Subject: Humanoid robots for our parts warehouses

We run parts warehouses and small assembly lines, and we can no longer staff the night shifts. We need a humanoid robot on a wheeled base, with two arms, hands and a head, that works at the shelves, boxes and machines our people use now. We would take 1,000 a year.

It must pick and place 5 kg with each hand between 300 and 1,600 mm above the floor, 200 mm in front of its base. Floors are level sealed concrete, indoors and dry. The base may be no larger than 850 x 700 mm. It has to turn round in a 1,200 mm aisle, move sideways up to a machine and travel at 1.2 m/s or more. Our goods lifts allow 210 kg for the complete robot.

We plan for four hours between battery changes at an average draw of 400 W. One person should change batteries without tools and without restarting the computer. Our charging points give 48 V and up to 30 A.

People walk through these aisles, so the robot has to notice them on every side. When someone presses the emergency stop, or power fails, it must hold its posture and its load. The computer should stay awake after a stop, so that we can see what happened.

We operate the robots ourselves and pay for every repair. Our technicians carry hex keys and little else. They should be able to change a complete hand or an arm on site within an hour, and we don't want to stock dozens of different drives.

The price has to stay under 85,000 euros each, or the night shift doesn't pay back. How and where you have it made is up to you.

**Design reasoning**

**Getting from a low shelf to a high one**

The height range decides the layout. With 5 kg held 70 mm beyond the tool flange, an arm of 280 + 285 + 80 mm reaches 715 mm from the shoulder. To serve 300 and 1,600 mm, 200 mm ahead of the base, the shoulder itself has to move a long way up and down.

A telescopic column is the obvious lift. But with the waist down at about 470 mm and the chassis floor at 70, it has 400 mm to fold into and needs some 570 mm of stroke. That means at least three nested profiles, and a separate drive to lean the trunk. I choose a folding leg: a 375 mm shin and a 370 mm thigh, with the knee pointing backward. Ankle, knee and hip also lean the trunk, and all three take the same drive. The shoulder travels from about 793 to 1,362 mm.

The leg's price is holding torque. In the lowest posture the thigh is level, and about 57 kg hangs on it: 57 x 9.81 x 0.37 = 207 N m. The forward reach of the loaded arms and the thigh itself bring the knee to about 290 N m. I rate the leg drives at 350 N m, with 630 at peak. At 60 degrees a second, 350 N m is 367 W, or 564 W through a reducer of 65% efficiency; the motor gives 600. For the knee's 290 N m it is 467 W; the efficiency has to be measured. The reducer is a 160:1 strain-wave unit for 490 N m mean and 700 peak.

Each pitch joint is held on both sides, by the reducer's crossed-roller bearing and by a 6906 idler bearing. Torque enters the thigh through the drive-side plate alone. That plate is 9.53 mm aluminium, 132 mm wide with a 48 mm window. Beside the window, through a bridge screw hole, 630 N m x 66 mm / 1.55 million mm4 gives 27 MPa, about 80 at the hole's edge. 6061-T6 endures about 95, so laser-cut plate is enough. A cast leg would need tooling and buy nothing.

**A base that moves sideways and stays down**

Two driven wheels with castors can't move sideways. Mecanum wheels can, but their rollers are wearing parts that the customer would pay for. I use four hub-motor wheels, each steered 165 degrees either way. Each has a tyre 140 mm in diameter, and a 54-tooth gear turns its carrier from an 18-tooth pinion.

The hub motor's lead is the difficulty. Torsion cable takes perhaps 360 degrees a metre, so 165 degrees needs 0.46 m of free length, and there is only about 0.1 m between the front axle beam and the deck. A bought slip ring on each steering axis removes the twist.

On a level floor I leave out suspension. Two 12.7 mm steel axle beams stand on posts on a 31.75 mm steel floor plate. The plate weighs about 60 kg, and I want that weight there: it is the cheapest ballast, and its underside is 38 mm above the ground. With both loaded arms forward at the required distance, I estimate the centre of mass about 85 mm ahead of the middle. The front wheels touch at 230 mm.

**One drive, five sizes**

The customer wants few spares, so the leg, waist and arms share one module design. It has a turned aluminium housing, a frameless motor on a hollow shaft, a strain-wave reducer, a brake, two encoders and a board. There are nineteen modules in five sizes, with only three sizes of board. Buying complete actuators would be quicker, but few would have the hollow shaft that takes the arm's loom through most of its joints.

The arm has seven axes, so that the elbow can move aside while the hand stays put. Sizes follow the load at full stretch:

- Shoulder: 5 x 9.81 x 0.715 = 35 N m. The arm's own mass brings it to an estimated 53, against 65 rated.
- Elbow: 5 x 9.81 x 0.435 = 21 N m, an estimated 28 with forearm and hand, against 30.
- Wrist: 5 x 9.81 x 0.15 = 7.4 N m, and 8.2 with the hand, against 10.

The links between modules are milled from 7075, because the covers leave little depth. Left and right arms use the same pieces.

A drive placed directly on the wrist's sideways axis would stick out beside the hand. It lies in the forearm instead and works through a 16 mm crank and two steel links, one pulling while the other pushes. At 58 degrees the lever shrinks to 8.5 mm, so 18 N m at peak puts 1,060 N in each link. The pulled link is weakest at its eye, where 4 x 3.42 mm remain beside the bush and see 78 MPa, some 235 with the notch, against a yield of 355. The pushed link would buckle at about 2,800 N.

**Hands for things made for people**

A two-jaw gripper would be cheaper, but it can't use handles, boxes and tools alike. Each hand has five fingers and eleven worm servos, which hold their grip without current. Two crossed tendons bend each fingertip along with the joint before it. When four fingers hook under 5 kg, each carries 12 N at about 40 mm, or 0.5 of the knuckle's 1 N m. At a straight fingertip, 92 mm out, the same servo gives only 11 N, and the finger servo 0.5 / (0.049 + 0.8 x 0.022) = 7.5 N. Heavy things must be hooked or held between both hands.

The phalanges are moulded in glass-filled nylon. All but the small last ones are two like halves that close round a servo or its output. The palm's five servos sit on one bent aluminium frame.

**Power, stop and senses**

The packs must last four hours at 400 W when worn to 80%, with a tenth left to carry the computer through the change. That takes 1,600 / 0.8 / 0.9 / 2 = 1,111 Wh each, or 23 Ah at 48 V; 17 Ah would do only when new. I fill each with 65 cells of size 21700, 13 in series and five abreast: 65 x 5 Ah x 3.6 V = 1,170 Wh. Two layers of 9 x 4 places take about 203 x 90 x 140 mm of the 210 x 108 x 170 mm case. The cells weigh about 4.6 kg, which leaves 2.9 kg for case and protection.

These two 48 V, 25 Ah packs of 7.5 kg slide in from the sides. Each carries its own door, so one pull on the grip removes it. The power unit isolates each pack for hot swapping. Two contactors in series feed all drives except the three neck servos. Those hang on the 24 V control supply, which branches off ahead of the contactors. A stop therefore closes the brakes and leaves the computer on.

Two stop buttons are wired in series, since someone facing the robot can't reach the one on the back. The other is on the chest, level with the shoulders and so about 790 to 1,360 mm above the floor. It lies on the midline, 235 mm inside either shoulder, and arms that work straight ahead pass beside it.

The loom climbs the leg through the hollow stub axles and the waist through its module, then runs from board to board down the arms. Two lidars stand on opposite corners, because the body would hide half the view from one. Eight ultrasonic sensors cover the near field.

**Skins, building and repair**

At 1,000 a year nearly all covers are injection-moulded in PC-ABS, which gives screw wells and bosses without further work. Frames stay cut, bent or milled.

Modules are built and tested on the bench. The axles go on the chassis, then the base covers, leg, hip, torso, head, arms and hands. With its shoulder covers off, an arm comes away below the shoulder by six M4 screws from behind. A hand comes off by two set screws, and its lead unplugs at the hub inside the palm.

**Check against the brief**

- Base size: met, about 744 x 624 mm over the main switch, of 850 x 700.
- Turning in 1,200 mm: met with the arms drawn in. The base's corners sweep less than 1,000 mm.
- Sideways travel: met, since the wheels steer past 90 degrees.
- Speed: met. 1,230 degrees a second on a 70 mm radius is 1.5 m/s, against 1.2.
- Mass: met at 187 kg of 210.
- Working height: met. At 200 mm ahead the arm covers about 210 to 1,900 mm; 300 to 1,600 is asked.
- 5 kg in each hand: not shown. The elbow's estimated 28 N m is too near 30: its parts must be weighed, and the drive enlarged if need be. A fingertip pinch misses it; which 5 kg parts lack a hold for four fingers must be asked of the buyer, and for those a stronger gripper must take the hand's place.
- Four hours at 400 W: met on paper with packs worn to 80% and a tenth left, 2 x 1,170 Wh x 0.8 x 0.9 / 400 W = 4.2 h, and to be tested.
- Battery change: met. Each 7.5 kg pack pulls off its 80 N clip by hand while the other feeds the computer.
- 48 V, 30 A charging: missed. Thirteen cells in series are full at 13 x 4.2 = 54.6 V, and 48 V, or 3.7 V a cell, leaves them about half full. A step-up charger must go between the charging port and the packs; the room for it has to be worked out.
- Holding after a stop: met for leg, waist and arms, missed for the neck. A leg brake holds 5 x 160 = 800 N m against 485 at worst, a waist brake 560 against 130 rated, and the arm's 108 and 16 against 53 and 8.2. Worm servos hold the grip. The neck has no brakes: it stays powered after a stop, but the head may nod when power fails. The neck servos must get brakes that close without current; the room for them has to be worked out.
- Computer awake after a stop: met, on the 24 V control supply.
- Noticing people: not shown. Gaps between the sensors' fields have to be worked out and tested on every side, and safety-rated scanners must replace the lidars.
- One-hour repairs: to be tested with hex keys and a clock.
- Few kinds of drive: met with ten, namely five sizes of joint module (two of them with a long or a short rear cup), two hand servos, and one each for neck, wheel and steering.
- Price: not costed, so not shown; quotes must be held against 85,000 euros before release. The shared modules, cut plates, common arm pieces and steel ballast serve it.

Some weak spots stay open, the tipping above all. With leg, trunk and loaded arms all stretched forward, the robot would tip, and the ankle would need an estimated 485 N m, above its continuous rating; the controller must bar that posture. It must also limit waist roll when the hip is far bent. Safety against tipping is still missed: a safety-rated circuit must watch the tipping limit and close the brakes in time; how high the trunk may stand and how far the arms may reach while driving have to be worked out for a hard stop in any direction. A loaded hand sinks by an estimated 6 to 13 mm, which the arm's torque sensors let the controller correct. Without suspension, a hollow in the floor can unload a wheel; the buyer has yet to say how flat the floors are. The ankle's foot screws are reached only from below, so that repair needs the robot lifted, and I must ask whether the technicians can do that. A box held high before the chest can cover the front stop button, which leaves only the one on the back; a third must go where no load hides it.

The neck brakes, the step-up charger, the circuit against tipping, the safety-rated scanners and the third stop button are not in the model that follows. All five must be in before its release.

design.py (build123d, millimetres) builds the pieces and their assembly, and ends with product, the parts list, where each made piece names the folder of its shop programs. Its other words: bodies: what moves as one, the first standing still; joins: how the copies of a body hold; joints: a tree, each at 0 in the pose drawn; loops: pins that close a linkage; couples: gears, screws, belts and cables; rolls: how it runs on the floor; cables: drawn only; order: each copy with the way it comes from, and how far; show: about six seconds of the product at work; along: threaded on before the wire is fixed; yearly: how many are made in a year; spec: the ratings, loads, sizes and flows of such a product; drives: what moves each axis; tools: tool points with their payload. Part 1 of 5:

FILE: design.py
"""Wheeled humanoid: four steered wheels, folding leg, three-axis waist and neck, two seven-axis arms, five-finger hands.

Each piece is drawn in the frame of its link: x forward, y to the left, z up, with the leg straight and the arms hanging.
"""

import math
from bisect import bisect
from collections import defaultdict
from dataclasses import dataclass, replace
from functools import cache
from itertools import accumulate

from build123d import *


X, Y, Z = Vector(1, 0, 0), Vector(0, 1, 0), Vector(0, 0, 1)
SIDES = {"left": 1, "right": -1}
BOTH = (1, -1)
FAR = 900  # beyond every piece

# ---- Skeleton
WHEEL_X, WHEEL_Y, WHEEL_R = 230, 220, 70
ANKLE_AT = (105, 0, 170)
SHIN, THIGH, WAIST = 375, 370, 127
SHOULDER_Y, SHOULDER_Z = 235, 320
UPPER_ARM, ELBOW_OFFSET, FOREARM, FLANGE = 280, 20, 285, 80
NECK_X, NECK_ROLL_Z, NECK_PITCH = -12, 500, 45

ANKLE, KNEE, HIP = -38, 79, -41
ARM_POSE = {"left": (47, 0, 0, -108, 0, 0, -19), "right": (53, -2, 11, -112, -12, 0, 1)}
FINGER_POSE = {"left": (8, 50), "right": (6, 10)}  # knuckle, middle joint
THUMB_POSE = {"left": (52, 65, 26), "right": (56, 66, 14)}  # swing from the palm's plane, base, knuckle

# ---- Stock, walls and screws
T3, T4, T5, T6, T8, T10, T13, T16, T32 = 3.04, 3.42, 4.76, 6.35, 7.94, 9.53, 12.7, 15.88, 31.75  # inch plate
BASE_WALL, WALL, ARM_WALL = 3.5, 2.5, 2
STANDOFF = 40  # hexagon spacers under the covers
SET_SCREW = 16  # length of the M4 screws that lock a hand
SEAM = 0.3  # each cover stands this far back from a seam
EDGE = 0.3  # lead-in on turned edges
PRESS, SLIP, BOND = 0.015, 0.03, 0.05  # on the diameter
WELL_FLOOR, WELL_PLAY, WELL_WALL = {2: 1.2, 3: 2}, 1.1, 1.7  # screw wells of the covers
PITCH = {2: 0.4, 2.5: 0.45, 3: 0.5, 4: 0.7, 5: 0.8, 6: 1, 8: 1.25, 10: 1.5}
CLEAR = {2: 2.4, 2.5: 2.9, 3: 3.4, 4: 4.5, 5: 5.5, 6: 6.6, 8: 9, 10: 11}  # ISO 273
HEAD = {2: 3.8, 2.5: 4.5, 3: 5.5, 4: 7, 5: 8.5, 6: 10, 8: 13, 10: 16}  # ISO 4762
COUNTERBORE = {2: 4.3, 2.5: 4.9, 3: 6.1, 4: 7.6, 5: 9.2, 6: 10.8, 8: 14, 10: 17.5}
LENGTHS = (4, 5, 6, 8, 10, 12, 14, 16, 18, 20, 22, 25, 30, 35, 40, 45, 50, 55, 60, 65, 70)


# ======== Sketches and features


def outline(*corners):
    """A face through corners (u, v), or (u, v, radius) where the corner is rounded."""
    points, runs = [Vector(*c[:2]) for c in corners], []
    for k, (corner, p) in enumerate(zip(corners, points)):
        if len(corner) == 2:
            runs.append((p, None, p))
            continue
        a, b = (points[k - 1] - p).normalized(), (points[(k + 1) % len(points)] - p).normalized()
        half, r = math.acos(a.dot(b)) / 2, corner[2]
        leg = r / math.tan(half)
        runs.append((p + a * leg, p + (a + b).normalized() * (r / math.sin(half) - r), p + b * leg))
    return closed(runs)


def belt(*circles):
    """A face inside a belt laid anticlockwise round circles (u, v, r); r = 0 is a corner, r < 0 a hollow."""
    turns, runs = [], []
    for (u, v, r), (p, q, s) in zip(circles, circles[1:] + circles[:1]):
        turns.append(math.atan2(q - v, p - u) - math.acos((r - s) / math.hypot(p - u, q - v)))
    for k, (u, v, r) in enumerate(circles):
        a, b = turns[k - 1], turns[k]
        sweep = (b - a) % math.tau if r > 0 else -((a - b) % math.tau)
        first, middle, last = (Vector(u + r * math.cos(t), v + r * math.sin(t)) for t in (a, a + sweep / 2, b))
        runs.append((first, middle if r else None, last))
    return closed(runs)


def closed(runs):
    """A face from arcs (start, middle, end), joined by lines."""
    edges = []
    for (first, middle, last), (following, _, _) in zip(runs, runs[1:] + runs[:1]):
        if middle is not None:
            edges.append(Edge.make_three_point_arc(first, middle, last))
        if (following - last).length > 1e-6:
            edges.append(Edge.make_line(last, following))
    return Face(Wire(edges))


def symmetric(*corners):
    """An outline from its half at u > 0."""
    return outline(*corners, *((-c[0], *c[1:]) for c in reversed(corners)))


def oblong(u, v, wide, high, r=None):
    """A rectangle about (u, v) with corners of radius r; without r its ends are round."""
    radius = (min(wide, high) / 2,) if r is None else (r,) if r else ()
    return outline(*((u + a * wide / 2, v + b * high / 2, *radius) for a, b in ((1, -1), (1, 1), (-1, 1), (-1, -1))))


def on(axis, at, face):
    """The face laid across an axis: (u, v) is (y, z) across x, (x, z) across y and (x, y) across z."""
    return {"x": Plane.YZ.offset(at), "y": Plane.XZ.offset(-at), "z": Plane.XY.offset(at)}[axis] * face


def prism(face, axis, a=-FAR, b=FAR):
    return Solid.extrude(on(axis, a, face), {"x": X, "y": Y, "z": Z}[axis] * (b - a))


def drafted(shape, axis, a, b, grow=0, draft=3):
    """An oblong (u, v, wide, high, r) at a, larger all round by grow, that widens toward b."""
    u, v, wide, high, r = shape
    grown = (grow, grow + abs(b - a) * math.tan(math.radians(draft)))
    ends = [on(axis, at, oblong(u, v, wide + 2 * g, high + 2 * g, r + g)) for at, g in zip((a, b), grown)]
    return Solid.make_loft([end.outer_wire() for end in ends], ruled=True)


def flared(face, axis, a, b, ratio):
    """The face at a, scaled about its middle by ratio at b: draft on a window of any outline."""
    near, far = (on(axis, at, face) for at in (a, b))
    far = far.scale(ratio)
    far = Pos(on(axis, b, face).center() - far.center()) * far
    return Solid.make_loft([near.outer_wire(), far.outer_wire()], ruled=True)


def tapered(face, axis, a, b, draft=1):
    """The face at a, narrowing by the draft toward b."""
    corners = face.outer_wire().offset_2d(-abs(b - a) * math.tan(math.radians(draft)), Kind.INTERSECTION)
    return Solid.make_loft([on(axis, a, face.outer_wire()), on(axis, b, corners)], ruled=True)


def between(low, high, pull):
    """The room between two heights, with draft along the pull."""
    rise = 200 * math.tan(math.radians(0.6))
    wedge = outline((-200, low - rise), (200, low + rise), (200, high - rise), (-200, high + rise))
    return seat((0, 0, 0), Z, pull) * prism(wedge, "y")


def rod(at, way, d, length, draft=0):
    """A cylinder from a point; with draft, a cone that widens on its way."""
    plane = Plane(Vector(at), z_dir=way)
    if draft:
        return Solid.make_cone(d / 2, d / 2 + length * math.tan(math.radians(draft)), length, plane)
    return Solid.make_cylinder(d / 2, length, plane)


def block(x=(-FAR, FAR), y=(-FAR, FAR), z=(-FAR, FAR)):
    return Solid.make_box(*(abs(b - a) for a, b in (x, y, z)), Plane((min(x), min(y), min(z))))


def bolt_circle(d, count, z, start=0):
    return tuple(Vector(d / 2, 0, z).rotate(Axis.Z, start + 360 * k / count) for k in range(count))


def seat(at, z, x):
    return Plane(at, x_dir=x, z_dir=z).location


def point(place, p):
    return (place * Pos(Vector(p))).position


def direction(place, v):
    return point(place, v) - place.position


def pad(face, axis, a, b, mode=Mode.ADD):
    """Extrudes a sketch from a to b along an axis."""
    extrude(on(axis, min(a, b), face), abs(b - a), dir={"x": X, "y": Y, "z": Z}[axis], mode=mode)


def pocket(face, axis, a=-FAR, b=FAR):
    pad(face, axis, a, b, Mode.SUBTRACT)


def cut(*solids):
    add(list(solids), mode=Mode.SUBTRACT)


def keep(solid):
    add(solid, mode=Mode.INTERSECT)


def turned(outer, inner=None, edge=EDGE, at=Location()):
    """Revolves steps (z, diameter, z, diameter, ..., z) about z, with a lead-in on each outside edge."""
    def steps(row):
        return [Vector(row[k] / 2, z) for k in range(1, len(row), 2) for z in (row[k - 1], row[k + 1])]

    inner = inner if isinstance(inner, tuple) else (outer[0], inner or 0, outer[-1])
    points, corners = steps(outer) + steps(inner)[::-1], []
    for k, p in enumerate(points):
        a, b = points[k - 1] - p, points[(k + 1) % len(points)] - p
        broken = edge and p.X > 0 and b.cross(a).Z > 0 and min(a.length, b.length) > 2.2 * edge
        corners += [p + a.normalized() * edge, p + b.normalized() * edge] if broken else [p]
    revolve(at * on("y", 0, outline(*((c.X, c.Y) for c in corners))), Axis(at.position, direction(at, Z)))


def ring(outer, inner=None, edge=0):
    """A plain round piece."""
    with BuildPart() as piece:
        turned(outer, inner, edge)
    return piece.part


@dataclass(frozen=True)
class Screws:
    """Cap screws that bear at the points `at`, `sink` under the surface, and pass through `grip` along `way`."""

    d: float
    length: float
    grip: float
    way: Vector
    at: tuple
    sink: float = 0

    def moved(self, place):
        return replace(self, way=direction(place, self.way), at=tuple(point(place, p) for p in self.at))

    def threads(self):
        """The tapped holes that take them in a bought unit."""
        return [female(self.d, p + self.way * self.grip, p + self.way * (self.length + 1)) for p in self.at]


def screws(d, grip, way, at, sink=0, most=None):
    """The stock length that engages by 1.5 d or more, or by no more than `most`."""
    length = min(n for n in LENGTHS if n >= grip + 1.5 * d - 0.01)
    if most:
        length = min(length, max(n for n in LENGTHS if n <= grip + most + 0.01))
    return Screws(d, length, grip, way, tuple(map(Vector, at)), sink)


def wells(way, at, length=8, through=0, d=3):
    """Screws in a cover's wells, whose feet stand on the points `at`."""
    return Screws(d, length, WELL_FLOOR[d] + through, way, tuple(Vector(p) - way * WELL_FLOOR[d] for p in at))


def female(d, a, b):
    return {"male": False, "d": d, "pitch": PITCH[d], "from": list(a), "to": list(b)}


def male(d, a, b):
    return {**female(d, a, b), "male": True}


def clearance(*patterns):
    """Clearance holes and counterbores."""
    for s in patterns:
        cut(*(rod(p, s.way, CLEAR[s.d], s.grip) for p in s.at))
        if s.sink:
            cut(*(rod(p, -s.way, COUNTERBORE[s.d], s.sink) for p in s.at))


def tapped(*patterns, depth=None, through=False):
    """Tapped holes; a blind one is drilled two pitches deeper and ends in the drill's point."""
    for s in patterns:
        deep, core = depth or s.length - s.grip + 1.5 * PITCH[s.d], (s.d - PITCH[s.d]) / 2
        drilled = deep + 2 * PITCH[s.d]
        end = [(0, deep)] if through else [(core, deep), (core, drilled), (0, drilled + 0.6 * core)]
        hole = Solid.revolve(on("y", 0, outline((0, 0), (s.d / 2, 0), (s.d / 2, deep), *end)), 360, Axis.Z)
        cut(*(Plane(p + s.way * s.grip, z_dir=s.way).location * hole for p in s.at))


def unit_holes(*patterns):
    """Tapped holes of a bought unit."""
    for s in patterns:
        tapped(s, depth=s.length - s.grip + 1, through=True)


def bent(corner, legs, t, r):
    """The section of a right-angled bend: its outer corner (u, v), and the u and the v at which its legs end."""
    (u, v), (end_u, end_v) = corner, legs
    iu, iv = u + math.copysign(t, end_u - u), v + math.copysign(t, end_v - v)
    return outline((u, v, r + t), (end_u, v), (end_u, iv), (iu, iv, r), (iu, end_v), (u, end_v))


# ======== Sculpted skins and mouldings

FORE_AFT = Plane((0, 0, 0), x_dir=Z, z_dir=X)  # rows rise along z; the halves lie before and behind
SIDEWAYS = Plane((0, 0, 0), x_dir=Z, z_dir=Y)  # the halves lie left and right


def section(x, y0, y1, z0, z1, above, below, mid, slope):
    """A superellipse across X, widest at mid; both halves lean in from there by slope, the draft."""
    y, half, edges = (y0 + y1) / 2, (y1 - y0) / 2, []
    turns = [k * math.pi / 200 for k in range(201)]
    for high, power in ((z1 - mid, above), (z0 - mid, below)):
        lean = min(slope * abs(high), 0.6 * half)
        rise = [math.sin(t) ** (2 / power) if 0 < k < 200 else 0 for k, t in enumerate(turns)]
        across = [math.copysign(abs(math.cos(t)) ** (2 / power), math.cos(t)) for t in turns]
        fine = [complex(y + (half - lean * r) * a, mid + high * r) for a, r in zip(across, rise)]
        run = [0, *accumulate(abs(b - a) for a, b in zip(fine, fine[1:]))]
        spots = [(bisect(run, s := run[-1] * k / 12) - 1, s) for k in range(1, 12)]
        between = [fine[i] + (fine[i + 1] - fine[i]) * (s - run[i]) / (run[i + 1] - run[i]) for i, s in spots]
        points = [Vector(x, p.real, p.imag) for p in (fine[0], *between, fine[-1])]
        ways = [Vector(0, -lean, way * high).normalized() * (run[-1] / 12) for way in BOTH]
        edges.append(Edge.make_spline(points, ways, parameters=list(range(13)), scale=False))
    return Wire(edges)


def crown(row, depth, full):
    """Rows that close the end over depth; full is 2 for a dome, and more for a drum with a rounded rim."""
    x, y0, y1, z0, z1, above, below, mid = row
    y, out = (y0 + y1) / 2, []
    for f in (1, 0.99, 0.97, 0.93, 0.87, 0.8, 0.7, 0.6, 0.5, 0.4, 0.3, 0.2, 0.1):
        up = math.sqrt(1 - f * f)
        g = (1 - up**full) ** (1 / full)
        sizes = (y + (y0 - y) * f, y + (y1 - y) * f, mid + (z0 - mid) * g, mid + (z1 - mid) * g)
        out.append((x - depth * (1 - up), *sizes, above, below, mid))
    return out


def even(rows, count=22):
    """Rows at even steps, on curves that pass through the given ones and never overshoot them."""
    pairs = list(zip(rows, rows[1:]))
    steps = [math.hypot(b[0] - a[0], max(abs(v - u) for u, v in zip(a[1:5], b[1:5]))) for a, b in pairs]
    rates = [[(v - u) / h for u, v in zip(a, b)] for (a, b), h in zip(pairs, steps)]
    inner = [[2 * p * q / (p + q) if p * q > 0 else 0 for p, q in zip(a, b)] for a, b in zip(rates, rates[1:])]
    slopes, out = [rates[0], *inner, rates[-1]], []
    for i in range(count):
        s, k = i * sum(steps) / (count - 1), 0
        while k < len(steps) - 1 and s > steps[k]:
            s, k = s - steps[k], k + 1
        t, h = s / steps[k], steps[k]
        weights = ((1 + 2 * t) * (1 - t) ** 2, t * t * (3 - 2 * t), t * (1 - t) ** 2 * h, t * t * (t - 1) * h)
        out.append([sum(w * v for w, v in zip(weights, values)) for values in zip(*pairs[k], slopes[k], slopes[k + 1])])
    return out


@cache
def skin(rows, wall=0, end=None, at="fore and aft", draft=1.5):
    """A smooth solid through rows (height, across from, to, deep from, to, fullness above, below, widest line).

    With wall, the room inside it. end = (depth, fullness) closes the last row; other ends are open.
    """
    way, inset = math.copysign(1, rows[-1][0] - rows[0][0]), []
    for k, r in enumerate(rows):
        a, b = rows[max(k - 1, 0)], rows[min(k + 1, len(rows) - 1)]
        sizes = [r[i] + wall * math.hypot(1, (b[i] - a[i]) / (b[0] - a[0])) * (1 if i % 2 else -1) for i in range(1, 5)]
        inset.append([r[0], *sizes, *r[5:]])
    inset[0][0] -= way * bool(wall)
    inset[-1][0] += way * (-wall if end else bool(wall))
    laid = even(inset[:-1] + crown(inset[-1], way * (end[0] - wall), end[1]) if end else inset)
    wires = []
    for k, r in enumerate(laid):
        a, b = laid[max(k - 1, 0)], laid[min(k + 1, len(laid) - 1)]
        steep = min(math.hypot(1, max(abs(b[1] - a[1]), abs(b[2] - a[2])) / (b[0] - a[0])), 4)
        wires.append((SIDEWAYS if at == "sideways" else FORE_AFT) * section(*r, math.tan(math.radians(draft)) * steep))
    return Solid.make_loft(wires)


def trunk(mid, *rows):
    """Rows of a skin from (z, half width, back, front, fullness in front, fullness behind)."""
    return tuple((z, -half, half, back, front, before, behind, mid) for z, half, back, front, before, behind in rows)


def limb(*rows):
    """Rows of a skin that is parted sideways, from (z, back, front, half width, fullness)."""
    return tuple((z, back, front, -half, half, full, full, 0) for z, back, front, half, full in rows)


def moulding(outside, rooms, pull, parting, screwed=None, inserts=None, slides=()):
    """A moulded cover: its outer form above the parting, less the rooms that the core forms.

    screwed: screws that lie in wells of the cover. inserts: screws that come from within, into brass inserts.
    """
    bosses, bores = [], []
    for p in screwed.at if screwed else ():
        floor, bore = WELL_FLOOR[screwed.d], HEAD[screwed.d] + WELL_PLAY
        bosses.append(rod(p - pull * floor, pull, bore + 2 * WELL_WALL, 90, draft=1))
        bores.append(rod(p, pull, bore, 90, draft=1).fuse(rod(p, -pull, CLEAR[screwed.d], floor + 1)))
    if bosses:
        rooms, outside = [room.cut(*bosses) for room in rooms], outside.cut(*bores)
    for p in inserts.at if inserts else ():
        foot = p + pull * inserts.grip
        rooms = [rooms[0].cut(rod(foot, pull, 8, 60, draft=0.7).cut(rod(foot, pull, 4, 3), rod(foot + pull * 3, pull, 4, 60, draft=-0.7))), *rooms[1:]]
    below = Plane(pull * parting, z_dir=pull).location * block(z=(-FAR, 0))
    with BuildPart() as cover:
        add(outside, clean=False)
        for steel in (below, *rooms[::-1], *slides):
            add(steel, mode=Mode.SUBTRACT, clean=False)
    cover.part.mould = {"outside": outside, "rooms": [below, *rooms], "pull": pull, "slides": slides}
    return cover.part


def dish(shape, axis, a, b, r, inset=0):
    """A drafted tray's body from its rim at a to its face at b, whose edge is rounded; with inset, its room."""
    way = math.copysign(1, b - a)
    u, v, wide, high, corner = shape
    normal = {"x": X, "y": Y, "z": Z}[axis] * way
    if wide == high == 2 * corner:
        centre = on(axis, b - way * inset, Vertex(u, v, 0)).center()
        body = rod(centre, -normal, wide - 2 * inset, abs(b - a), draft=1.5)
    else:
        body = drafted(shape, axis, b - way * inset, a - way * inset, -inset, 1.5)
    return body.fillet(r - inset, max(body.faces(), key=lambda f: f.center().dot(normal)).edges())


def handed(shape, side):
    return shape if side == "left" else shape.mirror(Plane.XZ)


# ======== Standard parts


def make_screw(d, length):
    with BuildPart() as screw:
        turned((-length, d, 0, HEAD[d], d), edge=0)
        with BuildSketch(Plane.XY.offset(d)):
            RegularPolygon({2: 1.5, 2.5: 2, 3: 2.5, 4: 3, 5: 4, 6: 5, 8: 6, 10: 8}[d] / 2, 6, major_radius=False)
        extrude(amount=-0.55 * d, mode=Mode.SUBTRACT)
    return screw.part


def make_insert():
    return ring((-4, 4, 0), 3)


def make_pin(length):
    return ring((0, 2, length))


def make_set_screw():
    return ring((-SET_SCREW, 4, 0), (-SET_SCREW, 0, -2, 2, 0))


# ======== Joint modules: one design in five sizes
# A module's z runs from its output face to its rear; its x points to the cable notch.
# The sizes number the modules; they are not the catalogue sizes of the reducers.


@dataclass(frozen=True)
class Module:
    size: int
    d: float
    case: tuple  # bolt circle, thread, screws in front, screws behind
    disc: tuple  # output disc: diameter, thickness
    outer: tuple  # disc to link: bolt circle, thread
    inner: tuple  # disc to reducer: bolt circle, thread, screws
    tube: float  # cable tube
    bearing: tuple  # name, bore, diameter, width
    reducer: tuple  # length, ratio, grams
    motor: tuple  # stator diameter, bore, length, watts
    brake: tuple  # diameter, length, N m, bolt circle, radius of its lead
    board: tuple  # diameter, bolt circle, thread
    length: float
    flange: tuple = ()  # under a reducer that is wider than d: diameter, bolt circle, length; both have two flats, d apart
    snout: tuple = ()  # a long cup stands forward through the plate: by how much, its diameter, its bearing's diameter and width

    wide = property(lambda m: m.flange[0] if m.flange else m.d)
    pilot = property(lambda m: m.tube + 3.5)  # centres the link on the disc
    spigot = property(lambda m: m.disc[0] + 2)  # centres the module in its plate
    hub = property(lambda m: m.inner[0] + HEAD[m.inner[1]] + 2.5)
    volts = property(lambda m: 24 if m.size == 11 else 48)
    shaft = property(lambda m: m.bearing[1])
    cup_d = property(lambda m: m.snout[1] if m.snout else m.disc[0])  # of the flexspline
    seat_z = property(lambda m: m.disc[1] + (m.snout[0] if m.snout else 0))  # the face that bears on the plate
    race_z = property(lambda m: m.disc[1] + (m.snout[3] if m.snout else 2 * m.inner[1] + 1))
    housing_z = property(lambda m: m.disc[1] + m.reducer[0])
    shaft_z = property(lambda m: max(m.race_z + 1, m.housing_z - WAVE_REACH))
    wave_z = property(lambda m: m.housing_z - NOSE - 0.5)  # rear end of wave generator and flexspline
    gauge_z = property(lambda m: m.disc[1] - 0.5)  # where the torque bridge's lead crosses the hub
    motor_z = property(lambda m: m.housing_z + 1 + m.bearing[3])
    cup_z = property(lambda m: m.motor_z + m.motor[2] + 4)
    brake_z = property(lambda m: m.cup_z + m.bearing[3] - 1)
    encoder_z = property(lambda m: m.brake_z + m.brake[1])
    board_z = property(lambda m: m.encoder_z + 5.5)
    lead_holes = property(lambda m: ((-m.board[1] / 2, 2.4), (-m.brake[4], 2.4)))  # x, diameter: motor; brake and encoders
    lining = property(lambda m: m.brake[3] - CLEAR[m.board[2]] - 2)  # diameter of the brake disc

    def link_screws(self, plate, sink=0):
        at = bolt_circle(self.outer[0], 6, sink - plate)
        return screws(self.outer[1], plate - sink, Z, at, sink, most=self.disc[1] - 1)

    def front_screws(self, plate=0):
        circle, d, count, _ = self.case
        sink = d + 0.3 if plate else 0
        z = self.seat_z - plate + sink
        circle, start = (self.flange[1], 180 / count) if self.flange else (circle, 22.5 * (count == 8))
        front = screws(d, self.housing_z - z, Z, bolt_circle(circle, count, z, start), sink)
        return replace(front, length=22) if self.size == 11 else front  # one length serves all wrist modules

    def rear_screws(self, plate=0, sink=0):
        circle, d, _, count = self.case
        z = self.length + plate - sink
        return screws(d, z - self.cup_z, -Z, bolt_circle(circle, count, z, 180 / count), sink)

    def short_screws(self):
        """The rear screws of a short cup, sunk where its wall has room."""
        return self.rear_screws(self.board_z - self.length, 3.3 if self.case[1] == 3 else 0)

    def brake_screws(self):
        """They also hold the foot of the encoder head."""
        return screws(self.board[2], self.brake[1] + ENCODER_FOOT, -Z, bolt_circle(self.brake[3], 3, self.encoder_z + ENCODER_FOOT), 3.2)

    def flatted(self, play=0):
        """The outline of the flange and its reducer, larger all round by play."""
        face = Face(Wire.make_circle(self.wide / 2 + play)) & oblong(0, 0, self.d + 2 * play, FAR, 0)
        return face.fillet_2d(FLAT_CORNER + play, face.vertices())

    def hub_bore(self):
        """Wave generator and brake hub are centred on the motor shaft, and take its two flats."""
        return Face(Wire.make_circle(self.shaft / 2)) & oblong(0, 0, self.shaft - 2 * SHAFT_FLAT + SLIP, FAR, 0)

    def notch(self, short):
        """From and to which height a cup is open for the loom."""
        return (self.brake_z + 0.5, self.board_z) if short else (self.board_z + 1, self.length)

    def disc_screws(self):
        circle, d, count = self.inner
        return screws(d, self.disc[1] - d - 0.3, Z, bolt_circle(circle, count, d + 0.3), d + 0.3, most=self.race_z - self.disc[1] - 1)

    def board_screws(self):
        return screws(self.board[2], BOARD, -Z, bolt_circle(self.board[1], 2, self.board_z + BOARD, 90))


BOARD, NOSE, TUBE_WALL, ENCODER_FOOT, FLAT_CORNER = 1.6, 2, 0.8, 1, 10
SHAFT_FLAT, WAVE_REACH = 0.5, 16  # depth of the motor shaft's flats; from the housing to the shaft's end at most
GAUGE_LEAD, GAUGE_WAY = 0.8, 1.6  # four fine cores from the torque bridge; their groove in the disc and hole in the tube
REDUCERS = {
    11: ", short cup of catalogue size 17, 16 N m rated, 37 N m peak",  # CSD-17-100 class
    32: ", long cup of catalogue size 40, 490 N m mean, 700 N m peak",  # CSG-40-160 class
}
MODULES = {
    11: Module(11, 52, (46, 2.5, 6, 6), (43, 6), (30, 3), (18, 2.5, 6), 8, ("6801", 12, 21, 5),
               (16, 100, 230), (38, 24, 10, 60), (29, 7, 0.16, 25, 12), (40, 34, 2), 65, (60, 52, 10)),
    17: Module(17, 70, (62, 3, 6, 6), (48, 8), (36, 3), (22.5, 3, 10), 11, ("6802", 15, 24, 5),
               (20, 120, 400), (52, 32, 14, 150), (36, 8, 0.9, 32, 16.5), (54, 47, 2), 77),
    20: Module(20, 82, (74, 3, 8, 4), (60, 9), (48, 4), (29, 4, 10), 11, ("6802", 15, 24, 5),
               (25, 120, 680), (64, 40, 19, 270), (36, 8, 0.9, 32, 16.5), (54, 47, 2), 88),
    25: Module(25, 104, (93, 4, 8, 4), (78, 13.7), (64, 6), (40, 6, 6), 20, ("6805", 25, 37, 7),
               (28, 160, 1250), (80, 50, 18, 350), (58, 12, 3.5, 52, 27.5), (80, 71, 3), 106),
    32: Module(32, 130, (117, 5, 8, 4), (98, 13.5), (80, 8), (50, 8, 8), 20, ("6805", 25, 37, 7),
               (50.5, 160, 2400), (102, 64, 24, 600), (65, 12, 5, 59, 27.5), (80, 71, 3), 134, snout=(16.5, 96, 80, 10)),
}
PLUGS = {  # x, y and turn on each drive board: loom in, loom out, motor, brake, encoders
    11: ((0.2, 8.8, 180), (-9.8, 7.8, 270), (-5.2, -10, 0), (-14.8, -4.4, 0), (11.4, 7.6, 0)),
    17: ((20, 0, 90), (12.6, 12.4, 180), (-15.8, -9, 270), (-20.2, 9, 180), (-11, 15.4, 0)),
    25: ((18.8, -8.8, 270), (17.4, 7.2, 270), (-22.4, 6.8, 0), (-23.6, -25.8, 0), (6.8, -18.8, 270)),
}


def make_output_disc(size, blank=False):
    """In the arms, six windows leave spokes whose strain measures the torque; the gauges' lead is potted in a groove across the hub."""
    m = MODULES[size]
    d, t = m.disc
    with BuildPart() as disc:
        turned((-2, m.pilot - SLIP, 0, d, t - 1, m.hub, t, m.pilot - SLIP, t + 1.5),
               (-2, m.tube - 2 * TUBE_WALL, t - 5, m.tube + BOND, t + 1.5))
        clearance(m.disc_screws())
        tapped(m.link_screws(5), depth=t - 1, through=True)
        if size <= 20:
            window = round(0.4 * (m.outer[0] - m.inner[0]), 1)
            cut(*(rod(p, Z, window, t) for p in bolt_circle(m.hub + window + 1, 6, 0, 30)))
            if not blank:
                pocket(oblong(0, d / 2, GAUGE_WAY, d, 0), "z", t - 1, t + 2)
    return disc.part


def make_cable_tube(size):
    """In the arms it is bonded with its cross hole on the disc's groove."""
    m = MODULES[size]
    with BuildPart() as tube:
        turned((m.disc[1] - 5, m.tube, m.board_z - 0.5), m.tube - 2 * TUBE_WALL, 0)
        if size <= 20:
            cut(rod((0, 0, m.gauge_z), Y, GAUGE_WAY, m.tube))
    return tube.part


def make_motor_housing(size, blank=False):
    m = MODULES[size]
    front, stator = m.housing_z - NOSE, m.motor[0]
    body = (m.wide, m.housing_z + m.flange[2], m.d - 0.5) if m.flange else (m.d,)
    with BuildPart() as housing:
        turned((front, m.disc[0] + 0.6 - SLIP, m.housing_z, *body, m.cup_z),
               (front, m.bearing[2] - 3, m.housing_z + 1, m.bearing[2] - PRESS, m.motor_z, stator - 3, m.motor_z + 1, stator + BOND, m.cup_z))
        tapped(m.front_screws(), m.rear_screws(), depth=m.flange[2] - 3 if m.flange else 1.5 * m.case[1] + 6)
        if m.flange and not blank:
            pad(m.flatted(), "z", front, m.cup_z, Mode.INTERSECT)
    return housing.part


def make_motor_shaft(size, blank=False):
    """Two flats at each end carry the torque; wave generator and brake hub stop on their shoulders."""
    m = MODULES[size]
    journal = m.shaft + PRESS
    with BuildPart() as shaft:
        turned((m.shaft_z, journal, m.motor_z, m.shaft + 3, m.cup_z - NOSE, journal, m.encoder_z + 2.3), m.tube + 1)
        if not blank:
            cut(*(block((s * (m.shaft / 2 - SHAFT_FLAT), s * FAR), z=end) for s in BOTH for end in ((0, m.wave_z), (m.brake_z + 1, FAR))))
    return shaft.part


def make_rear_cup(size, short=False):
    """Seats the rear bearing, the brake and the drive board. A short one has no rim round the board."""
    m = MODULES[size]
    front, race = m.cup_z - NOSE, m.bearing[2]
    relief = (m.board_z - 1.5, m.board[1] - 6) if size == 25 else ()  # for the pins of the board's plugs
    rim = () if short else (m.board[0] + 1, m.length)
    bore = (front, race - PRESS, m.brake_z - 1, race - 3, m.brake_z, m.brake[0] + BOND, *relief, m.board_z, *rim)
    with BuildPart() as cup:
        turned((front, m.motor[0], m.cup_z, m.d, bore[-1]), bore)
        clearance(m.short_screws() if short else m.rear_screws())
        tapped(m.board_screws())
        tapped(m.brake_screws(), depth=m.brake_z - front, through=True)
        cut(rod((-m.board[1] / 2, 0, front), Z, 2.8 if size == 11 else 3.4, m.board_z - front))  # motor leads
        pocket(oblong(m.d / 2, 0, m.d, m.tube, 0), "z", *m.notch(short))
    return cup.part


def make_drive_board(size):
    m = MODULES[size]
    with BuildPart() as board:
        with BuildSketch():
            Circle(m.board[0] / 2)
            Circle(m.tube / 2, mode=Mode.SUBTRACT)
            with PolarLocations(m.board[1] / 2, 2, 90):
                Circle(m.board[2] / 2 + 0.1, mode=Mode.SUBTRACT)
            for x, d in m.lead_holes:
                with Locations((x, 0)):
                    Circle(d / 2, mode=Mode.SUBTRACT)
        extrude(amount=BOARD)
    return board.part


def make_circular_spline(size):
    """With the outer race of the crossed-roller bearing."""
    m = MODULES[size]
    d, t = m.disc
    with BuildPart() as spline:
        if m.snout:
            race = m.snout[2]
            bore = (t + 0.5, race + 0.6, t + 1.9, race + 3.1, m.race_z - 2.9, race + 0.6, m.race_z - 1.5, m.cup_d + 0.6, m.housing_z - NOSE - 0.2)
        else:
            bore = (t - 1.5, d + 0.6, t + 1.9, d + 3.1, m.race_z - 0.9)
        turned((bore[0], m.spigot - SLIP, m.seat_z, m.wide, m.housing_z), (*bore, d + 0.6, m.housing_z), 0)
        clearance(m.front_screws())
        if m.flange:
            pad(m.flatted(), "z", 0, m.housing_z, Mode.INTERSECT)
    return spline.part


def make_flexspline(size):
    """With the inner race of the crossed-roller bearing."""
    m = MODULES[size]
    d, t, end = m.cup_d, m.disc[1], m.wave_z
    race = (m.snout[2], t + 2, m.snout[2] + 3, m.race_z - 3, m.snout[2]) if m.snout else (d, t + 2, d + 3)
    with BuildPart() as cup:
        turned((t, *race, m.race_z - 1, d, end - 5, d + 0.5, end), (t, m.pilot, m.race_z, d - 1.2, end), 0)
        unit_holes(m.disc_screws())
    return cup.part


def make_wave_generator(size):
    m = MODULES[size]
    with BuildPart() as wave:
        turned((m.shaft_z, m.shaft + 7, m.wave_z - 5, m.cup_d - 1.3, m.wave_z), edge=0)
        pocket(m.hub_bore(), "z")
    return wave.part


def make_strain_gauges(size):
    m = MODULES[size]
    return ring((m.disc[1] - 1, m.outer[0] - m.outer[1] - 0.4, m.disc[1] - 0.6), m.hub + 0.6)


def make_stator(size):
    m = MODULES[size]
    d, bore, length, _ = m.motor
    with BuildPart() as stator:
        turned((m.motor_z + 1, d, m.motor_z + 1 + length), bore, 0)
        with BuildSketch(Plane.XY.offset(m.motor_z + 1)):
            with PolarLocations(bore / 2, 12, 15):
                Rectangle(0.6 * (d - bore), 0.05 * bore)
        extrude(amount=length, mode=Mode.SUBTRACT)
    return stator.part


def make_rotor(size):
    m = MODULES[size]
    return ring((m.motor_z + 1, m.motor[1] - 0.8, m.motor_z + 1 + m.motor[2]), m.shaft + 3 + BOND)


def make_outer_ring(size):
    _, bore, d, width = MODULES[size].bearing
    return ring((0, d, width), (0, d - 3, 0.3, bore + 3.1, width - 0.3, d - 3, width), EDGE)


def make_inner_ring(size):
    _, bore, d, width = MODULES[size].bearing
    return ring((0, bore + 3, width), bore, EDGE)


def make_shaft_seal(size):
    m = MODULES[size]
    return ring((0, m.bearing[2] - 3, 3), m.shaft + PRESS)  # rim and lip are drawn as squeezed


def make_brake(size):
    m = MODULES[size]
    d, length, *_ = m.brake
    with BuildPart() as brake:
        turned((0, d, length), (0, m.shaft + 5, length - 3, m.lining + 1, length - 1, m.shaft + 5, length))
        clearance(m.brake_screws().moved(Pos(0, 0, -m.brake_z)))
    return brake.part


def make_brake_disc(size):
    m = MODULES[size]
    with BuildPart() as disc:
        turned((1, m.shaft + 4, m.brake[1] - 2.85, m.lining, m.brake[1] - 1.15), edge=0)
        pocket(m.hub_bore(), "z")
    return disc.part


def make_encoder_head(size):
    m = MODULES[size]
    with BuildPart() as head:
        turned((0, m.brake[0] - 0.4, 4.2), m.shaft + 7, 0)
        clearance(m.brake_screws().moved(Pos(0, 0, -m.encoder_z)))
        cut(block((-FAR, 0.5 - m.brake[4])))  # the brake's lead passes this flat
    return head.part


def make_motor_encoder_ring(size):
    m = MODULES[size]
    return ring((0.3, m.shaft + 6, 2.3), m.shaft + BOND)


def make_output_encoder_ring(size):
    m = MODULES[size]
    return ring((2.7, m.shaft + 6, 4.7), m.tube + BOND)


# ======== Base
CHASSIS_Z, TYRE = 38, 40
FLOOR_Z = CHASSIS_Z + T32  # a heavy floor keeps the robot from tipping
CARRIER_Y, CARRIER_Z, CARRIER_WIDE, CARRIER_BEND = 26, 146, 52, 10  # inner faces
GEAR_Z, SLEW_Z, BEAM_Z = CARRIER_Z + T8, 166, 178
GEAR_MODULE, GEAR_TEETH, PINION_TEETH, GEAR_WIDE, BACKLASH = 1.25, 54, 18, 10, 0.1
PINION_X, PINION_Z = GEAR_MODULE * (GEAR_TEETH + PINION_TEETH) / 2, GEAR_Z + 0.5
STEER_SHAFT, STEER_KEY, KEYWAY_TO, PINION_HUB = 10, 3, 6.4, 18  # DIN 6885 key 3 x 3
PINION_SCREW = Vector(0.5 - STEER_SHAFT / 2, 0, PINION_Z + 13)  # bears on a flat opposite the key
SLEW_BORE, SLEW_ROOM, STEER_PILOT = 20, (44, 2), 26  # RU42 bearing and the recess over its inner ring; 42 mm gearhead
GEAR_BORE, GEAR_KEYWAY_TO = 14, 8.4  # the slip ring's rotor hangs in the bore, its lug in the keyway
BEAM_TOP, HORN_X = BEAM_Z + T13, 85
SLIP_RING_D, SLIP_RING_Z, SLIP_RING_FLANGE, SLIP_RING_PLAY = 25, (BEAM_TOP - 10, BEAM_TOP + 36), (44, 2.5), 0.4
ROTOR_D, ROTOR_Z, ROTOR_LUG = 12, SLEW_Z - 4, (2.6, 8)  # the lug's width and reach
POSTS = [(x, y) for x in (-19, 19) for y in (-108, 108)]  # from the middle of a beam
BEAMS = [Pos(WHEEL_X, 0, 0), Pos(-WHEEL_X, 0, 0) * Rot(0, 0, 180)]
CHASSIS_FRONT, CHASSIS_REAR, CHASSIS_SIDE = 284, -308, 262
DRAINS = [(x, y) for x in (-195, 190) for y in (-30, 30)]
LEG_Y = 88  # output faces of the leg's modules
BATTERY_X, BATTERY_Y, BATTERY_LONG, BATTERY_HIGH, TRAY, TRAY_BEND = -20, (168, 276), 210, 170, 1.9, 2
BATTERY_Z, DOCK_Z = FLOOR_Z + TRAY, FLOOR_Z + 16
UNITS = {  # length, width, height and places on the floor
    "Power unit": (90, 200, 50, [(-140, 0)]),
    "Contactor": (44, 56, 60, [(-232, 42), (-232, -42)]),
    "Converter": (36, 110, 30, [(-66, 0)]),
    "Wheel driver": (32, 140, 80, [(218, 0), (256, 0)]),
    "Base controller": (34, 150, 70, [(-286, 0)]),
}

BASE_ROWS = trunk(-30, (36, 281, -342, 304, 2.9, 3), (150, 311, -382, 347, 3, 3), (232, 312, -388, 353, 3, 3),
                  (285, 301, -378, 338, 3, 3), (360, 267, -347, 294, 3, 3))
DECK_R, DECK_X, DECK_TOP = 1100, -80, 364  # the deck is a shallow dome
ARCH_R, ARCH_TOP = 79, 153  # about the wheel, which turns inside it as it steers
WHEEL_FACE, HOUSE_R, HOUSE_ROOF = 40, 85, 151
DOOR_FRONT, DOOR_REAR, DOOR_TOP = 98, -159, 283
BELT_LINE = ((400, 243), (-68, 262, 30), (-135, 322), (-175, 380))  # lower edge of the white deck
SILL_LINE = ((100, 30), (-58, 141, 12), (-200, 143))
CHARGE_LINE = ((132, 30), (88, 134, 14))
LINER_FLOOR, LINER_SHELF, LOOM_SLOT = 88, 200, (64, -122, 56, 22)
GRIP = (-22, 200, 140, 44, 6)
LIDARS, LIDAR_D, LIDAR_LEDGE, LIDAR_FOOT = ((126, 212, 337), (-258, -198, 356)), 40, -9, -35
LIDAR_FEET = ((100, 208, 260, 104, 294), (-208, -200, 180, 88, 316))  # where each mound meets the deck: x, y, length, width, z
LIDAR_BRACKET, LIDAR_BEND, BEAM_EDGES = 52, 5, (-67, 36)
SONAR, SONAR_Z, WINDOW_ROOM = (46, 30), 218, 0.3
SONAR_FRONT, SONAR_REAR, SONAR_SIDES = (342, 118), (-373, 142), ((165, 293), (-212, 294))
TAIL_LIGHT, CHARGE_PORT, MAIN_SWITCH_Z = (0, 210, 130, 11), (0, 92, 86, 40, 3), 164
DECK_LIGHT = (-128, 220, 9, 62)

POST_TOP = screws(8, T13 - 6, -Z, [(x, y, BEAM_TOP - 6) for x, y in POSTS], 6)
POST_FOOT = screws(8, T32 - 9, Z, [(x, y, CHASSIS_Z + 9) for x, y in POSTS], 9)
CHEEK_FOOT = screws(8, T32 - 9, Z, [(x, T16 / 2, CHASSIS_Z + 9 - ANKLE_AT[2]) for x in (-58, -36, 36, 58)], 9)
CHEEKS, CHEEK_SINK = [Pos(ANKLE_AT) * Rot(0, 0, turn) * Pos(0, LEG_Y, 0) for turn in (0, 180)], 3
HUB_SCREWS = screws(5, T8 - 3, -Y, [(x, CARRIER_Y + T8 - 3, WHEEL_R + z) for x in (-11, 11) for z in (-11, 11)], 3)
CARRIER_SCREWS = screws(3, SLEW_Z - CARRIER_Z, Z, bolt_circle(28, 6, CARRIER_Z))
SLEW_SINK = 3.3  # the outer ring of an RU42 has plain, counterbored holes; only its inner ring is tapped
SLEW_SCREWS = screws(3, BEAM_Z - SLEW_Z - SLEW_SINK, Z, bolt_circle(57, 6, SLEW_Z + SLEW_SINK, 30), SLEW_SINK)
STEER_SCREWS = screws(4, T13, Z, bolt_circle(35, 2, BEAM_Z, 90))
SLIP_RING_SCREWS = screws(3, SLIP_RING_FLANGE[1], -Z, bolt_circle(35, 3, BEAM_TOP + SLIP_RING_FLANGE[1]))
WHEEL_WELLS = wells(-Y, [(x, CARRIER_Y + T8, WHEEL_R) for x in (-20, 20)])
TRAY_SCREWS = screws(4, TRAY, -Z, [(BATTERY_X + x, y, BATTERY_Z) for x in (-70, 70) for y in (185, 240)])
DOCK_SCREWS = screws(4, 6, -Z, [(BATTERY_X + x, BATTERY_Y[0] - 12, FLOOR_Z + 6) for x in (-26, 26)])
DOOR_SCREWS = screws(4, BASE_WALL, -Y, [(BATTERY_X + x, BATTERY_Y[1] + BASE_WALL, GRIP[1]) for x in (-50, 50)])
SILL_HOLES = wells(-Y, [(BATTERY_X + x, BATTERY_Y[1], 90) for x in (-80, 0, 80)])  # a pack fits either side
SILL_WELLS = replace(SILL_HOLES, at=SILL_HOLES.at[:2])  # the sill panel comes out with the pack and its door
HORN_WELLS = wells(-X, [(HORN_X, y, BEAM_Z + T13 / 2) for y in (-50, 50)])
FRONT_WELLS = wells(-X, [(CHASSIS_FRONT, y, 54) for y in (-60, 60)])
CHARGE_WELLS = wells(X, [(CHASSIS_REAR, y, 54) for y in (-72, 72)])
LINER_WELLS = wells(-Z, [(0, y, BEAM_TOP) for y in (-70, 70)])
LIDAR_SCREWS = screws(3, LIDAR_LEDGE - 6 - LIDAR_FOOT, -Z, [(-18, y, LIDAR_LEDGE - 6) for y in (-18, 18)], 6)
COWL_WELLS = wells(-Z, bolt_circle(52, 2, LIDAR_LEDGE), 5, d=2)
HOUSE_WELLS = wells(Z, [(x, WHEEL_Y + y, BEAM_Z) for x, y in ((22, -52), (-22, -52), (-52, -33))])
CORNER_WELLS = wells(-X, [(BEAM_EDGES[1] + STANDOFF, y, BEAM_Z + T13 / 2) for y in (-160, 160)])
DECK_INSERTS = Screws(3, 8, 4, Z, tuple(Vector(x, y, z) for x, z in ((-110, 333), (180, 303)) for y in (-159, 159)))
ENDS = ("front", "rear")


def unit_screws(name):
    return screws(4, 3, -Z, [(0, s * (UNITS[name][1] / 2 + 6), 3) for s in BOTH])


def battery_side(side):
    """The right battery is the left one turned about the middle between them."""
    return Pos(BATTERY_X, 0, 0) * Rot(0, 0, 90 - 90 * SIDES[side]) * Pos(-BATTERY_X, 0, 0)


def mirrored(s, side):
    flip = lambda v: Vector(v.X, v.Y * SIDES[side], v.Z)
    return replace(s, way=flip(s.way), at=tuple(map(flip, s.at)))


def together(*patterns):
    return replace(patterns[0], at=tuple(p for s in patterns for p in s.at))


def make_chassis_plate():
    u, v = WHEEL_X - HOUSE_R, WHEEL_Y - HOUSE_R
    half = [(CHASSIS_FRONT, v, 18), (u, v, HOUSE_R), (u, CHASSIS_SIDE, 22), (-u, CHASSIS_SIDE, 22), (-u, v, HOUSE_R), (CHASSIS_REAR, v, 18)]
    with BuildPart() as plate:
        pad(outline(*half, *((x, -y, r) for x, y, r in reversed(half))), "z", CHASSIS_Z, FLOOR_Z)
        clearance(*(POST_FOOT.moved(b) for b in BEAMS), *(CHEEK_FOOT.moved(c) for c in CHEEKS))
        tapped(FRONT_WELLS, CHARGE_WELLS)
        cut(*(rod(p, Z, 6.4, FAR) for p in DRAINS))
        for side in SIDES:
            tapped(TRAY_SCREWS.moved(battery_side(side)), DOCK_SCREWS.moved(battery_side(side)))
        for name, (*_, places) in UNITS.items():
            tapped(*(unit_screws(name).moved(Pos(x, y, FLOOR_Z)) for x, y in places))
    return plate.part

def make_wheel_house(end, side):
    """Lines a wheel's corner out to the shell, and hangs from the axle beam by three feet."""
    k = ENDS.index(end)
    hand = side if end == "front" else next(other for other in SIDES if other != side)
    placed = lambda shape: BEAMS[k] * handed(shape, hand)

    def corner(w):
        r = ARCH_R + w
        body = tapered(outline((-r, WHEEL_Y - r, r), (200, WHEEL_Y - r), (200, 400), (-r, 400)), "z", HOUSE_ROOF + w, 30, -0.7)
        return body.fillet(8 + w, [e for e in body.faces().sort_by(Axis.Z)[-1].edges() if e.center().X < 190 and e.center().Y < 390])

    feet = [rod(p + Z * WELL_FLOOR[3], -Z, 11, 26, draft=1.5) for p in HOUSE_WELLS.at]
    pins = [rod(p, -Z, 7, 28, draft=1.5).fuse(rod(p, Z, CLEAR[3], 3)) for p in HOUSE_WELLS.at]
    room = corner(0).fuse(*pins, rod((0, WHEEL_Y, HOUSE_ROOF - 1), Z, 84, 5, draft=-1))
    beyond = placed(block((-100, 210), (120, 410), (0, HOUSE_ROOF + WALL + 1))).cut(skin(BASE_ROWS, BASE_WALL + 2 * SEAM))
    return moulding(placed(corner(WALL).fuse(*feet)), [placed(room), beyond], Z, CHASSIS_Z)


def lidar_seat(end):
    """A lidar's place, seen from its axle beam."""
    k = ENDS.index(end)
    return Pos(point(BEAMS[k].inverse(), LIDARS[k]))


def bracket_screws(end):
    edge = BEAM_EDGES[ENDS.index(end)]
    out = math.copysign(1, edge)
    return screws(4, T5, -X * out, [(edge + out * T5, lidar_seat(end).position.Y + y, BEAM_Z + T13 / 2) for y in (-16, 19)])


def make_lidar_bracket(end):
    at, fixed = lidar_seat(end).position, bracket_screws(end)
    back = max(fixed.at[0].X, BEAM_EDGES[ENDS.index(end)])
    with BuildPart() as bracket:
        pad(bent((back, at.Z + LIDAR_FOOT), (at.X - 28, BEAM_Z - 2), T5, LIDAR_BEND), "y", at.Y - LIDAR_BRACKET / 2, at.Y + LIDAR_BRACKET / 2)
        clearance(fixed)
        tapped(LIDAR_SCREWS.moved(lidar_seat(end)), depth=T5, through=True)
    return bracket.part


def make_beam_post():
    with BuildPart() as post:
        turned((FLOOR_Z, 29, BEAM_Z), edge=0.5)
        for s in (POST_TOP, POST_FOOT):
            tapped(replace(s, at=(Vector(0, 0, s.at[0].Z),)))
    return post.part


def make_axle_beam():
    inner, outer = BEAM_EDGES
    half = [(HORN_X, 66, 10), (outer, 100, 20), (outer, WHEEL_Y + 36, 36), (inner, WHEEL_Y + 36, 25), (inner, WHEEL_Y - 34, 15), (-36, WHEEL_Y - 56, 15)]
    with BuildPart() as beam:
        pad(outline(*half, *((x, -y, r) for x, y, r in reversed(half))), "z", BEAM_Z, BEAM_TOP)
        for y in (-WHEEL_Y, WHEEL_Y):
            cut(rod((0, y, BEAM_Z), Z, *SLEW_ROOM), rod((0, y, BEAM_Z), Z, SLIP_RING_D + SLIP_RING_PLAY, T13))
            cut(rod((-PINION_X, y, BEAM_Z), Z, STEER_PILOT, T13))
            clearance(STEER_SCREWS.moved(Pos(-PINION_X, y, 0)))
            tapped(SLEW_SCREWS.moved(Pos(0, y, 0)), SLIP_RING_SCREWS.moved(Pos(0, y, 0)))
        clearance(POST_TOP)
        tapped(HORN_WELLS, LINER_WELLS, CORNER_WELLS.moved(Pos(-STANDOFF, 0, 0)), *map(bracket_screws, ENDS))
        tapped(*(mirrored(HOUSE_WELLS, side) for side in SIDES), depth=T13, through=True)
    return beam.part


def make_wheel_carrier():
    half, outside = CARRIER_WIDE / 2, CARRIER_Y + T8
    with BuildPart() as carrier:
        pad(bent((outside, GEAR_Z), (-half, WHEEL_R - half), T8, CARRIER_BEND), "x", -half, half)
        pad(oblong(0, 100 - half, CARRIER_WIDE, 200), "z", 0, FAR, Mode.INTERSECT)
        pad(oblong(0, WHEEL_R + 100 - half, CARRIER_WIDE, 200), "y", -FAR, FAR, Mode.INTERSECT)
        cut(rod((0, 0, CARRIER_Z), Z, SLEW_BORE, T8))
        clearance(CARRIER_SCREWS, HUB_SCREWS)
        tapped(WHEEL_WELLS, depth=T8, through=True)
    return carrier.part


def involute(teeth):
    """A spur gear's outline, 20 degrees, with a tooth on +x."""
    pitch, angle = GEAR_MODULE * teeth / 2, math.radians(20)
    base, root, tip = pitch * math.cos(angle), pitch - 1.25 * GEAR_MODULE, pitch + GEAR_MODULE
    roll = lambda r: math.tan(a := math.acos(min(base / r, 1))) - a
    half = lambda r: (math.pi * GEAR_MODULE / 2 - BACKLASH) / (2 * pitch) + roll(pitch) - roll(r)
    polar = lambda r, a: Vector(r * math.cos(a), r * math.sin(a))
    radii, step, edges = [max(base, root) + (tip - max(base, root)) * k / 4 for k in range(5)], math.tau / teeth, []
    for a in (k * step for k in range(teeth)):
        for s in BOTH:
            edges.append(Edge.make_spline([polar(r, a + s * half(r)) for r in radii]))
            if root < base:
                edges.append(Edge.make_line(polar(root, a + s * half(base)), polar(base, a + s * half(base))))
        edges.append(Edge.make_three_point_arc(*(polar(tip, a + s * half(tip)) for s in (-1, 0, 1))))
        edges.append(Edge.make_three_point_arc(*(polar(root, a + t) for t in (half(root), step / 2, step - half(root)))))
    return Face(Wire(edges))


def gear_rim(teeth, z, blank):
    """The teeth, or the blank that they are hobbed from."""
    if blank:
        add(rod((0, 0, z), Z, GEAR_MODULE * (teeth + 2), GEAR_WIDE))
    else:
        pad(involute(teeth), "z", z, z + GEAR_WIDE)


def make_steering_gear(blank=False):
    with BuildPart() as gear:
        gear_rim(GEAR_TEETH, GEAR_Z, blank)
        turned((GEAR_Z - 3, SLEW_BORE - SLIP, GEAR_Z + 1, 38, SLEW_Z, SLEW_BORE - SLIP, SLEW_Z + 3))
        cut(rod((0, 0, 0), Z, GEAR_BORE, FAR))
        clearance(CARRIER_SCREWS)
        if not blank:
            cut(block((0, GEAR_KEYWAY_TO), (-STEER_KEY / 2, STEER_KEY / 2)))
    return gear.part


def make_steering_pinion(blank=False):
    with BuildPart() as pinion:
        gear_rim(PINION_TEETH, PINION_Z, blank)
        turned((PINION_Z + 1, PINION_HUB, PINION_Z + 16))
        cut(rod((0, 0, 0), Z, STEER_SHAFT, FAR))
        if not blank:
            cut(rod((0, 0, PINION_SCREW.Z), -X, 3, FAR), block((0, KEYWAY_TO), (-STEER_KEY / 2, STEER_KEY / 2)))
    return pinion.part


def make_slewing_outer_ring():
    with BuildPart() as race:
        turned((SLEW_Z, 70, BEAM_Z), (SLEW_Z, 42, SLEW_Z + 3.9, 46.1, BEAM_Z - 3.9, 42, BEAM_Z))
        clearance(SLEW_SCREWS)
    return race.part


def make_slewing_inner_ring():
    with BuildPart() as race:
        turned((SLEW_Z, 41, SLEW_Z + 4, 46, BEAM_Z - 4, 41, BEAM_Z), SLEW_BORE)
        unit_holes(CARRIER_SCREWS)
    return race.part


def make_steering_motor():
    with BuildPart() as motor:
        turned((BEAM_TOP - 3, STEER_PILOT - SLIP, BEAM_TOP, 42, BEAM_TOP + 38, 40, BEAM_TOP + 88), (BEAM_TOP - 3, STEER_SHAFT + 0.1, BEAM_TOP + 20, 0, BEAM_TOP + 88))
        unit_holes(STEER_SCREWS)
    return motor.part


def make_steering_shaft():
    with BuildPart() as shaft:
        turned((PINION_Z, STEER_SHAFT - SLIP, BEAM_TOP + 19.9))
        cut(block((-FAR, PINION_SCREW.X), z=(PINION_Z + 10, PINION_Z + 16)))
        pad(oblong(0, PINION_Z + 8, STEER_KEY - SLIP, 14), "x", KEYWAY_TO - 0.2 - STEER_KEY, KEYWAY_TO - 0.2)
    return shaft.part


def make_pinion_screw():
    return ring((-4, 3, 0), (-4, 0, -1.5, 1.5, 0))


def make_slip_ring():
    """The case, with the brushes and the rotor's bearings; its flange is screwed to the axle beam."""
    (low, high), (d, thick) = SLIP_RING_Z, SLIP_RING_FLANGE
    with BuildPart() as case:
        turned((low, SLIP_RING_D, BEAM_TOP, d, BEAM_TOP + thick, SLIP_RING_D, high),
               (low, ROTOR_D + 0.1, low + 2, ROTOR_D + 4.1, high - 4, 0, high), 0.5)
        clearance(SLIP_RING_SCREWS)
    return case.part


def make_slip_ring_rotor():
    """The steering gear takes it along by a loose lug, and puts no side load on its bearings."""
    (low, high), (wide, reach) = SLIP_RING_Z, ROTOR_LUG
    with BuildPart() as rotor:
        turned((ROTOR_Z, ROTOR_D, low + 2.1, ROTOR_D + 4, high - 4.1), edge=0.5)
        pad(oblong(0, ROTOR_Z + 5, wide, 8), "x", 0, reach)
    return rotor.part


def make_hub_stator():
    with BuildPart() as stator:
        turned((-15, 104, 15, 44, CARRIER_Y), edge=0, at=seat((0, 0, WHEEL_R), Y, X))
        unit_holes(HUB_SCREWS)
    return stator.part


def make_hub_rotor():
    return ring((-21, 60, -19, 116, 19), (-21, 0, -15.5, 105, 15.5, 44.1, 19))


def make_tyre():
    with BuildPart() as tyre:
        turned((-TYRE / 2, 2 * WHEEL_R, TYRE / 2), 116, 0)
        fillet(tyre.edges().filter_by(GeomType.CIRCLE).sort_by(SortBy.RADIUS)[-2:], 11)
    return tyre.part


def make_wheel_cover():
    shape, rim, face = (0, WHEEL_R, 130, 130, 65), TYRE / 2 + 1.5, WHEEL_FACE
    arm = block((-CARRIER_WIDE / 2 - 1, CARRIER_WIDE / 2 + 1), (0, CARRIER_Y + T8 + 0.5), (WHEEL_R + 30, FAR))
    return moulding(dish(shape, "y", rim - 1, face, 16), [dish(shape, "y", rim - 1, face, 16, WALL), arm], Y, rim, WHEEL_WELLS)


def make_reflector():
    return moulding(dish((0, WHEEL_R, 54, 17, 8.5), "y", WHEEL_FACE - 1, WHEEL_FACE + 2, 1), [], Y, WHEEL_FACE)


def make_ankle_cheek():
    foot, m = FLOOR_Z - ANKLE_AT[2], MODULES[32]
    with BuildPart() as cheek:
        pad(belt((-68, foot, 0), (68, foot, 0), (68, foot + 24, 0), (0, 0, 52), (-68, foot + 24, 0)), "y", 0, T16)
        cut(rod((0, 0, 0), Y, m.pilot, T16))
        clearance(m.link_screws(T16, CHEEK_SINK).moved(seat((0, 0, 0), -Y, Z)))
        tapped(CHEEK_FOOT)
    return cheek.part


def make_battery_tray():
    inner, top = BATTERY_LONG / 2 + 0.5, FLOOR_Z + 40
    outer = inner + TRAY
    with BuildPart() as tray:
        channel = symmetric((outer, FLOOR_Z, TRAY_BEND + TRAY), (outer, top), (inner, top), (inner, BATTERY_Z, TRAY_BEND))
        pad(Pos(BATTERY_X, 0) * channel, "y", BATTERY_Y[0], CHASSIS_SIDE - 4)
        clearance(TRAY_SCREWS)
    return tray.part


def make_battery():
    with BuildPart() as pack:
        pad(oblong(BATTERY_X, BATTERY_Z + BATTERY_HIGH / 2, BATTERY_LONG, BATTERY_HIGH, 6), "y", *BATTERY_Y)
        for x in {p.X for p in TRAY_SCREWS.at}:
            pocket(oblong(x, BATTERY_Z, 10, 10, 0), "y")
        pad(oblong(BATTERY_X, DOCK_Z, 30, 12, 2), "y", BATTERY_Y[0] - 12, BATTERY_Y[0])
        unit_holes(DOOR_SCREWS, SILL_HOLES)
    return pack.part
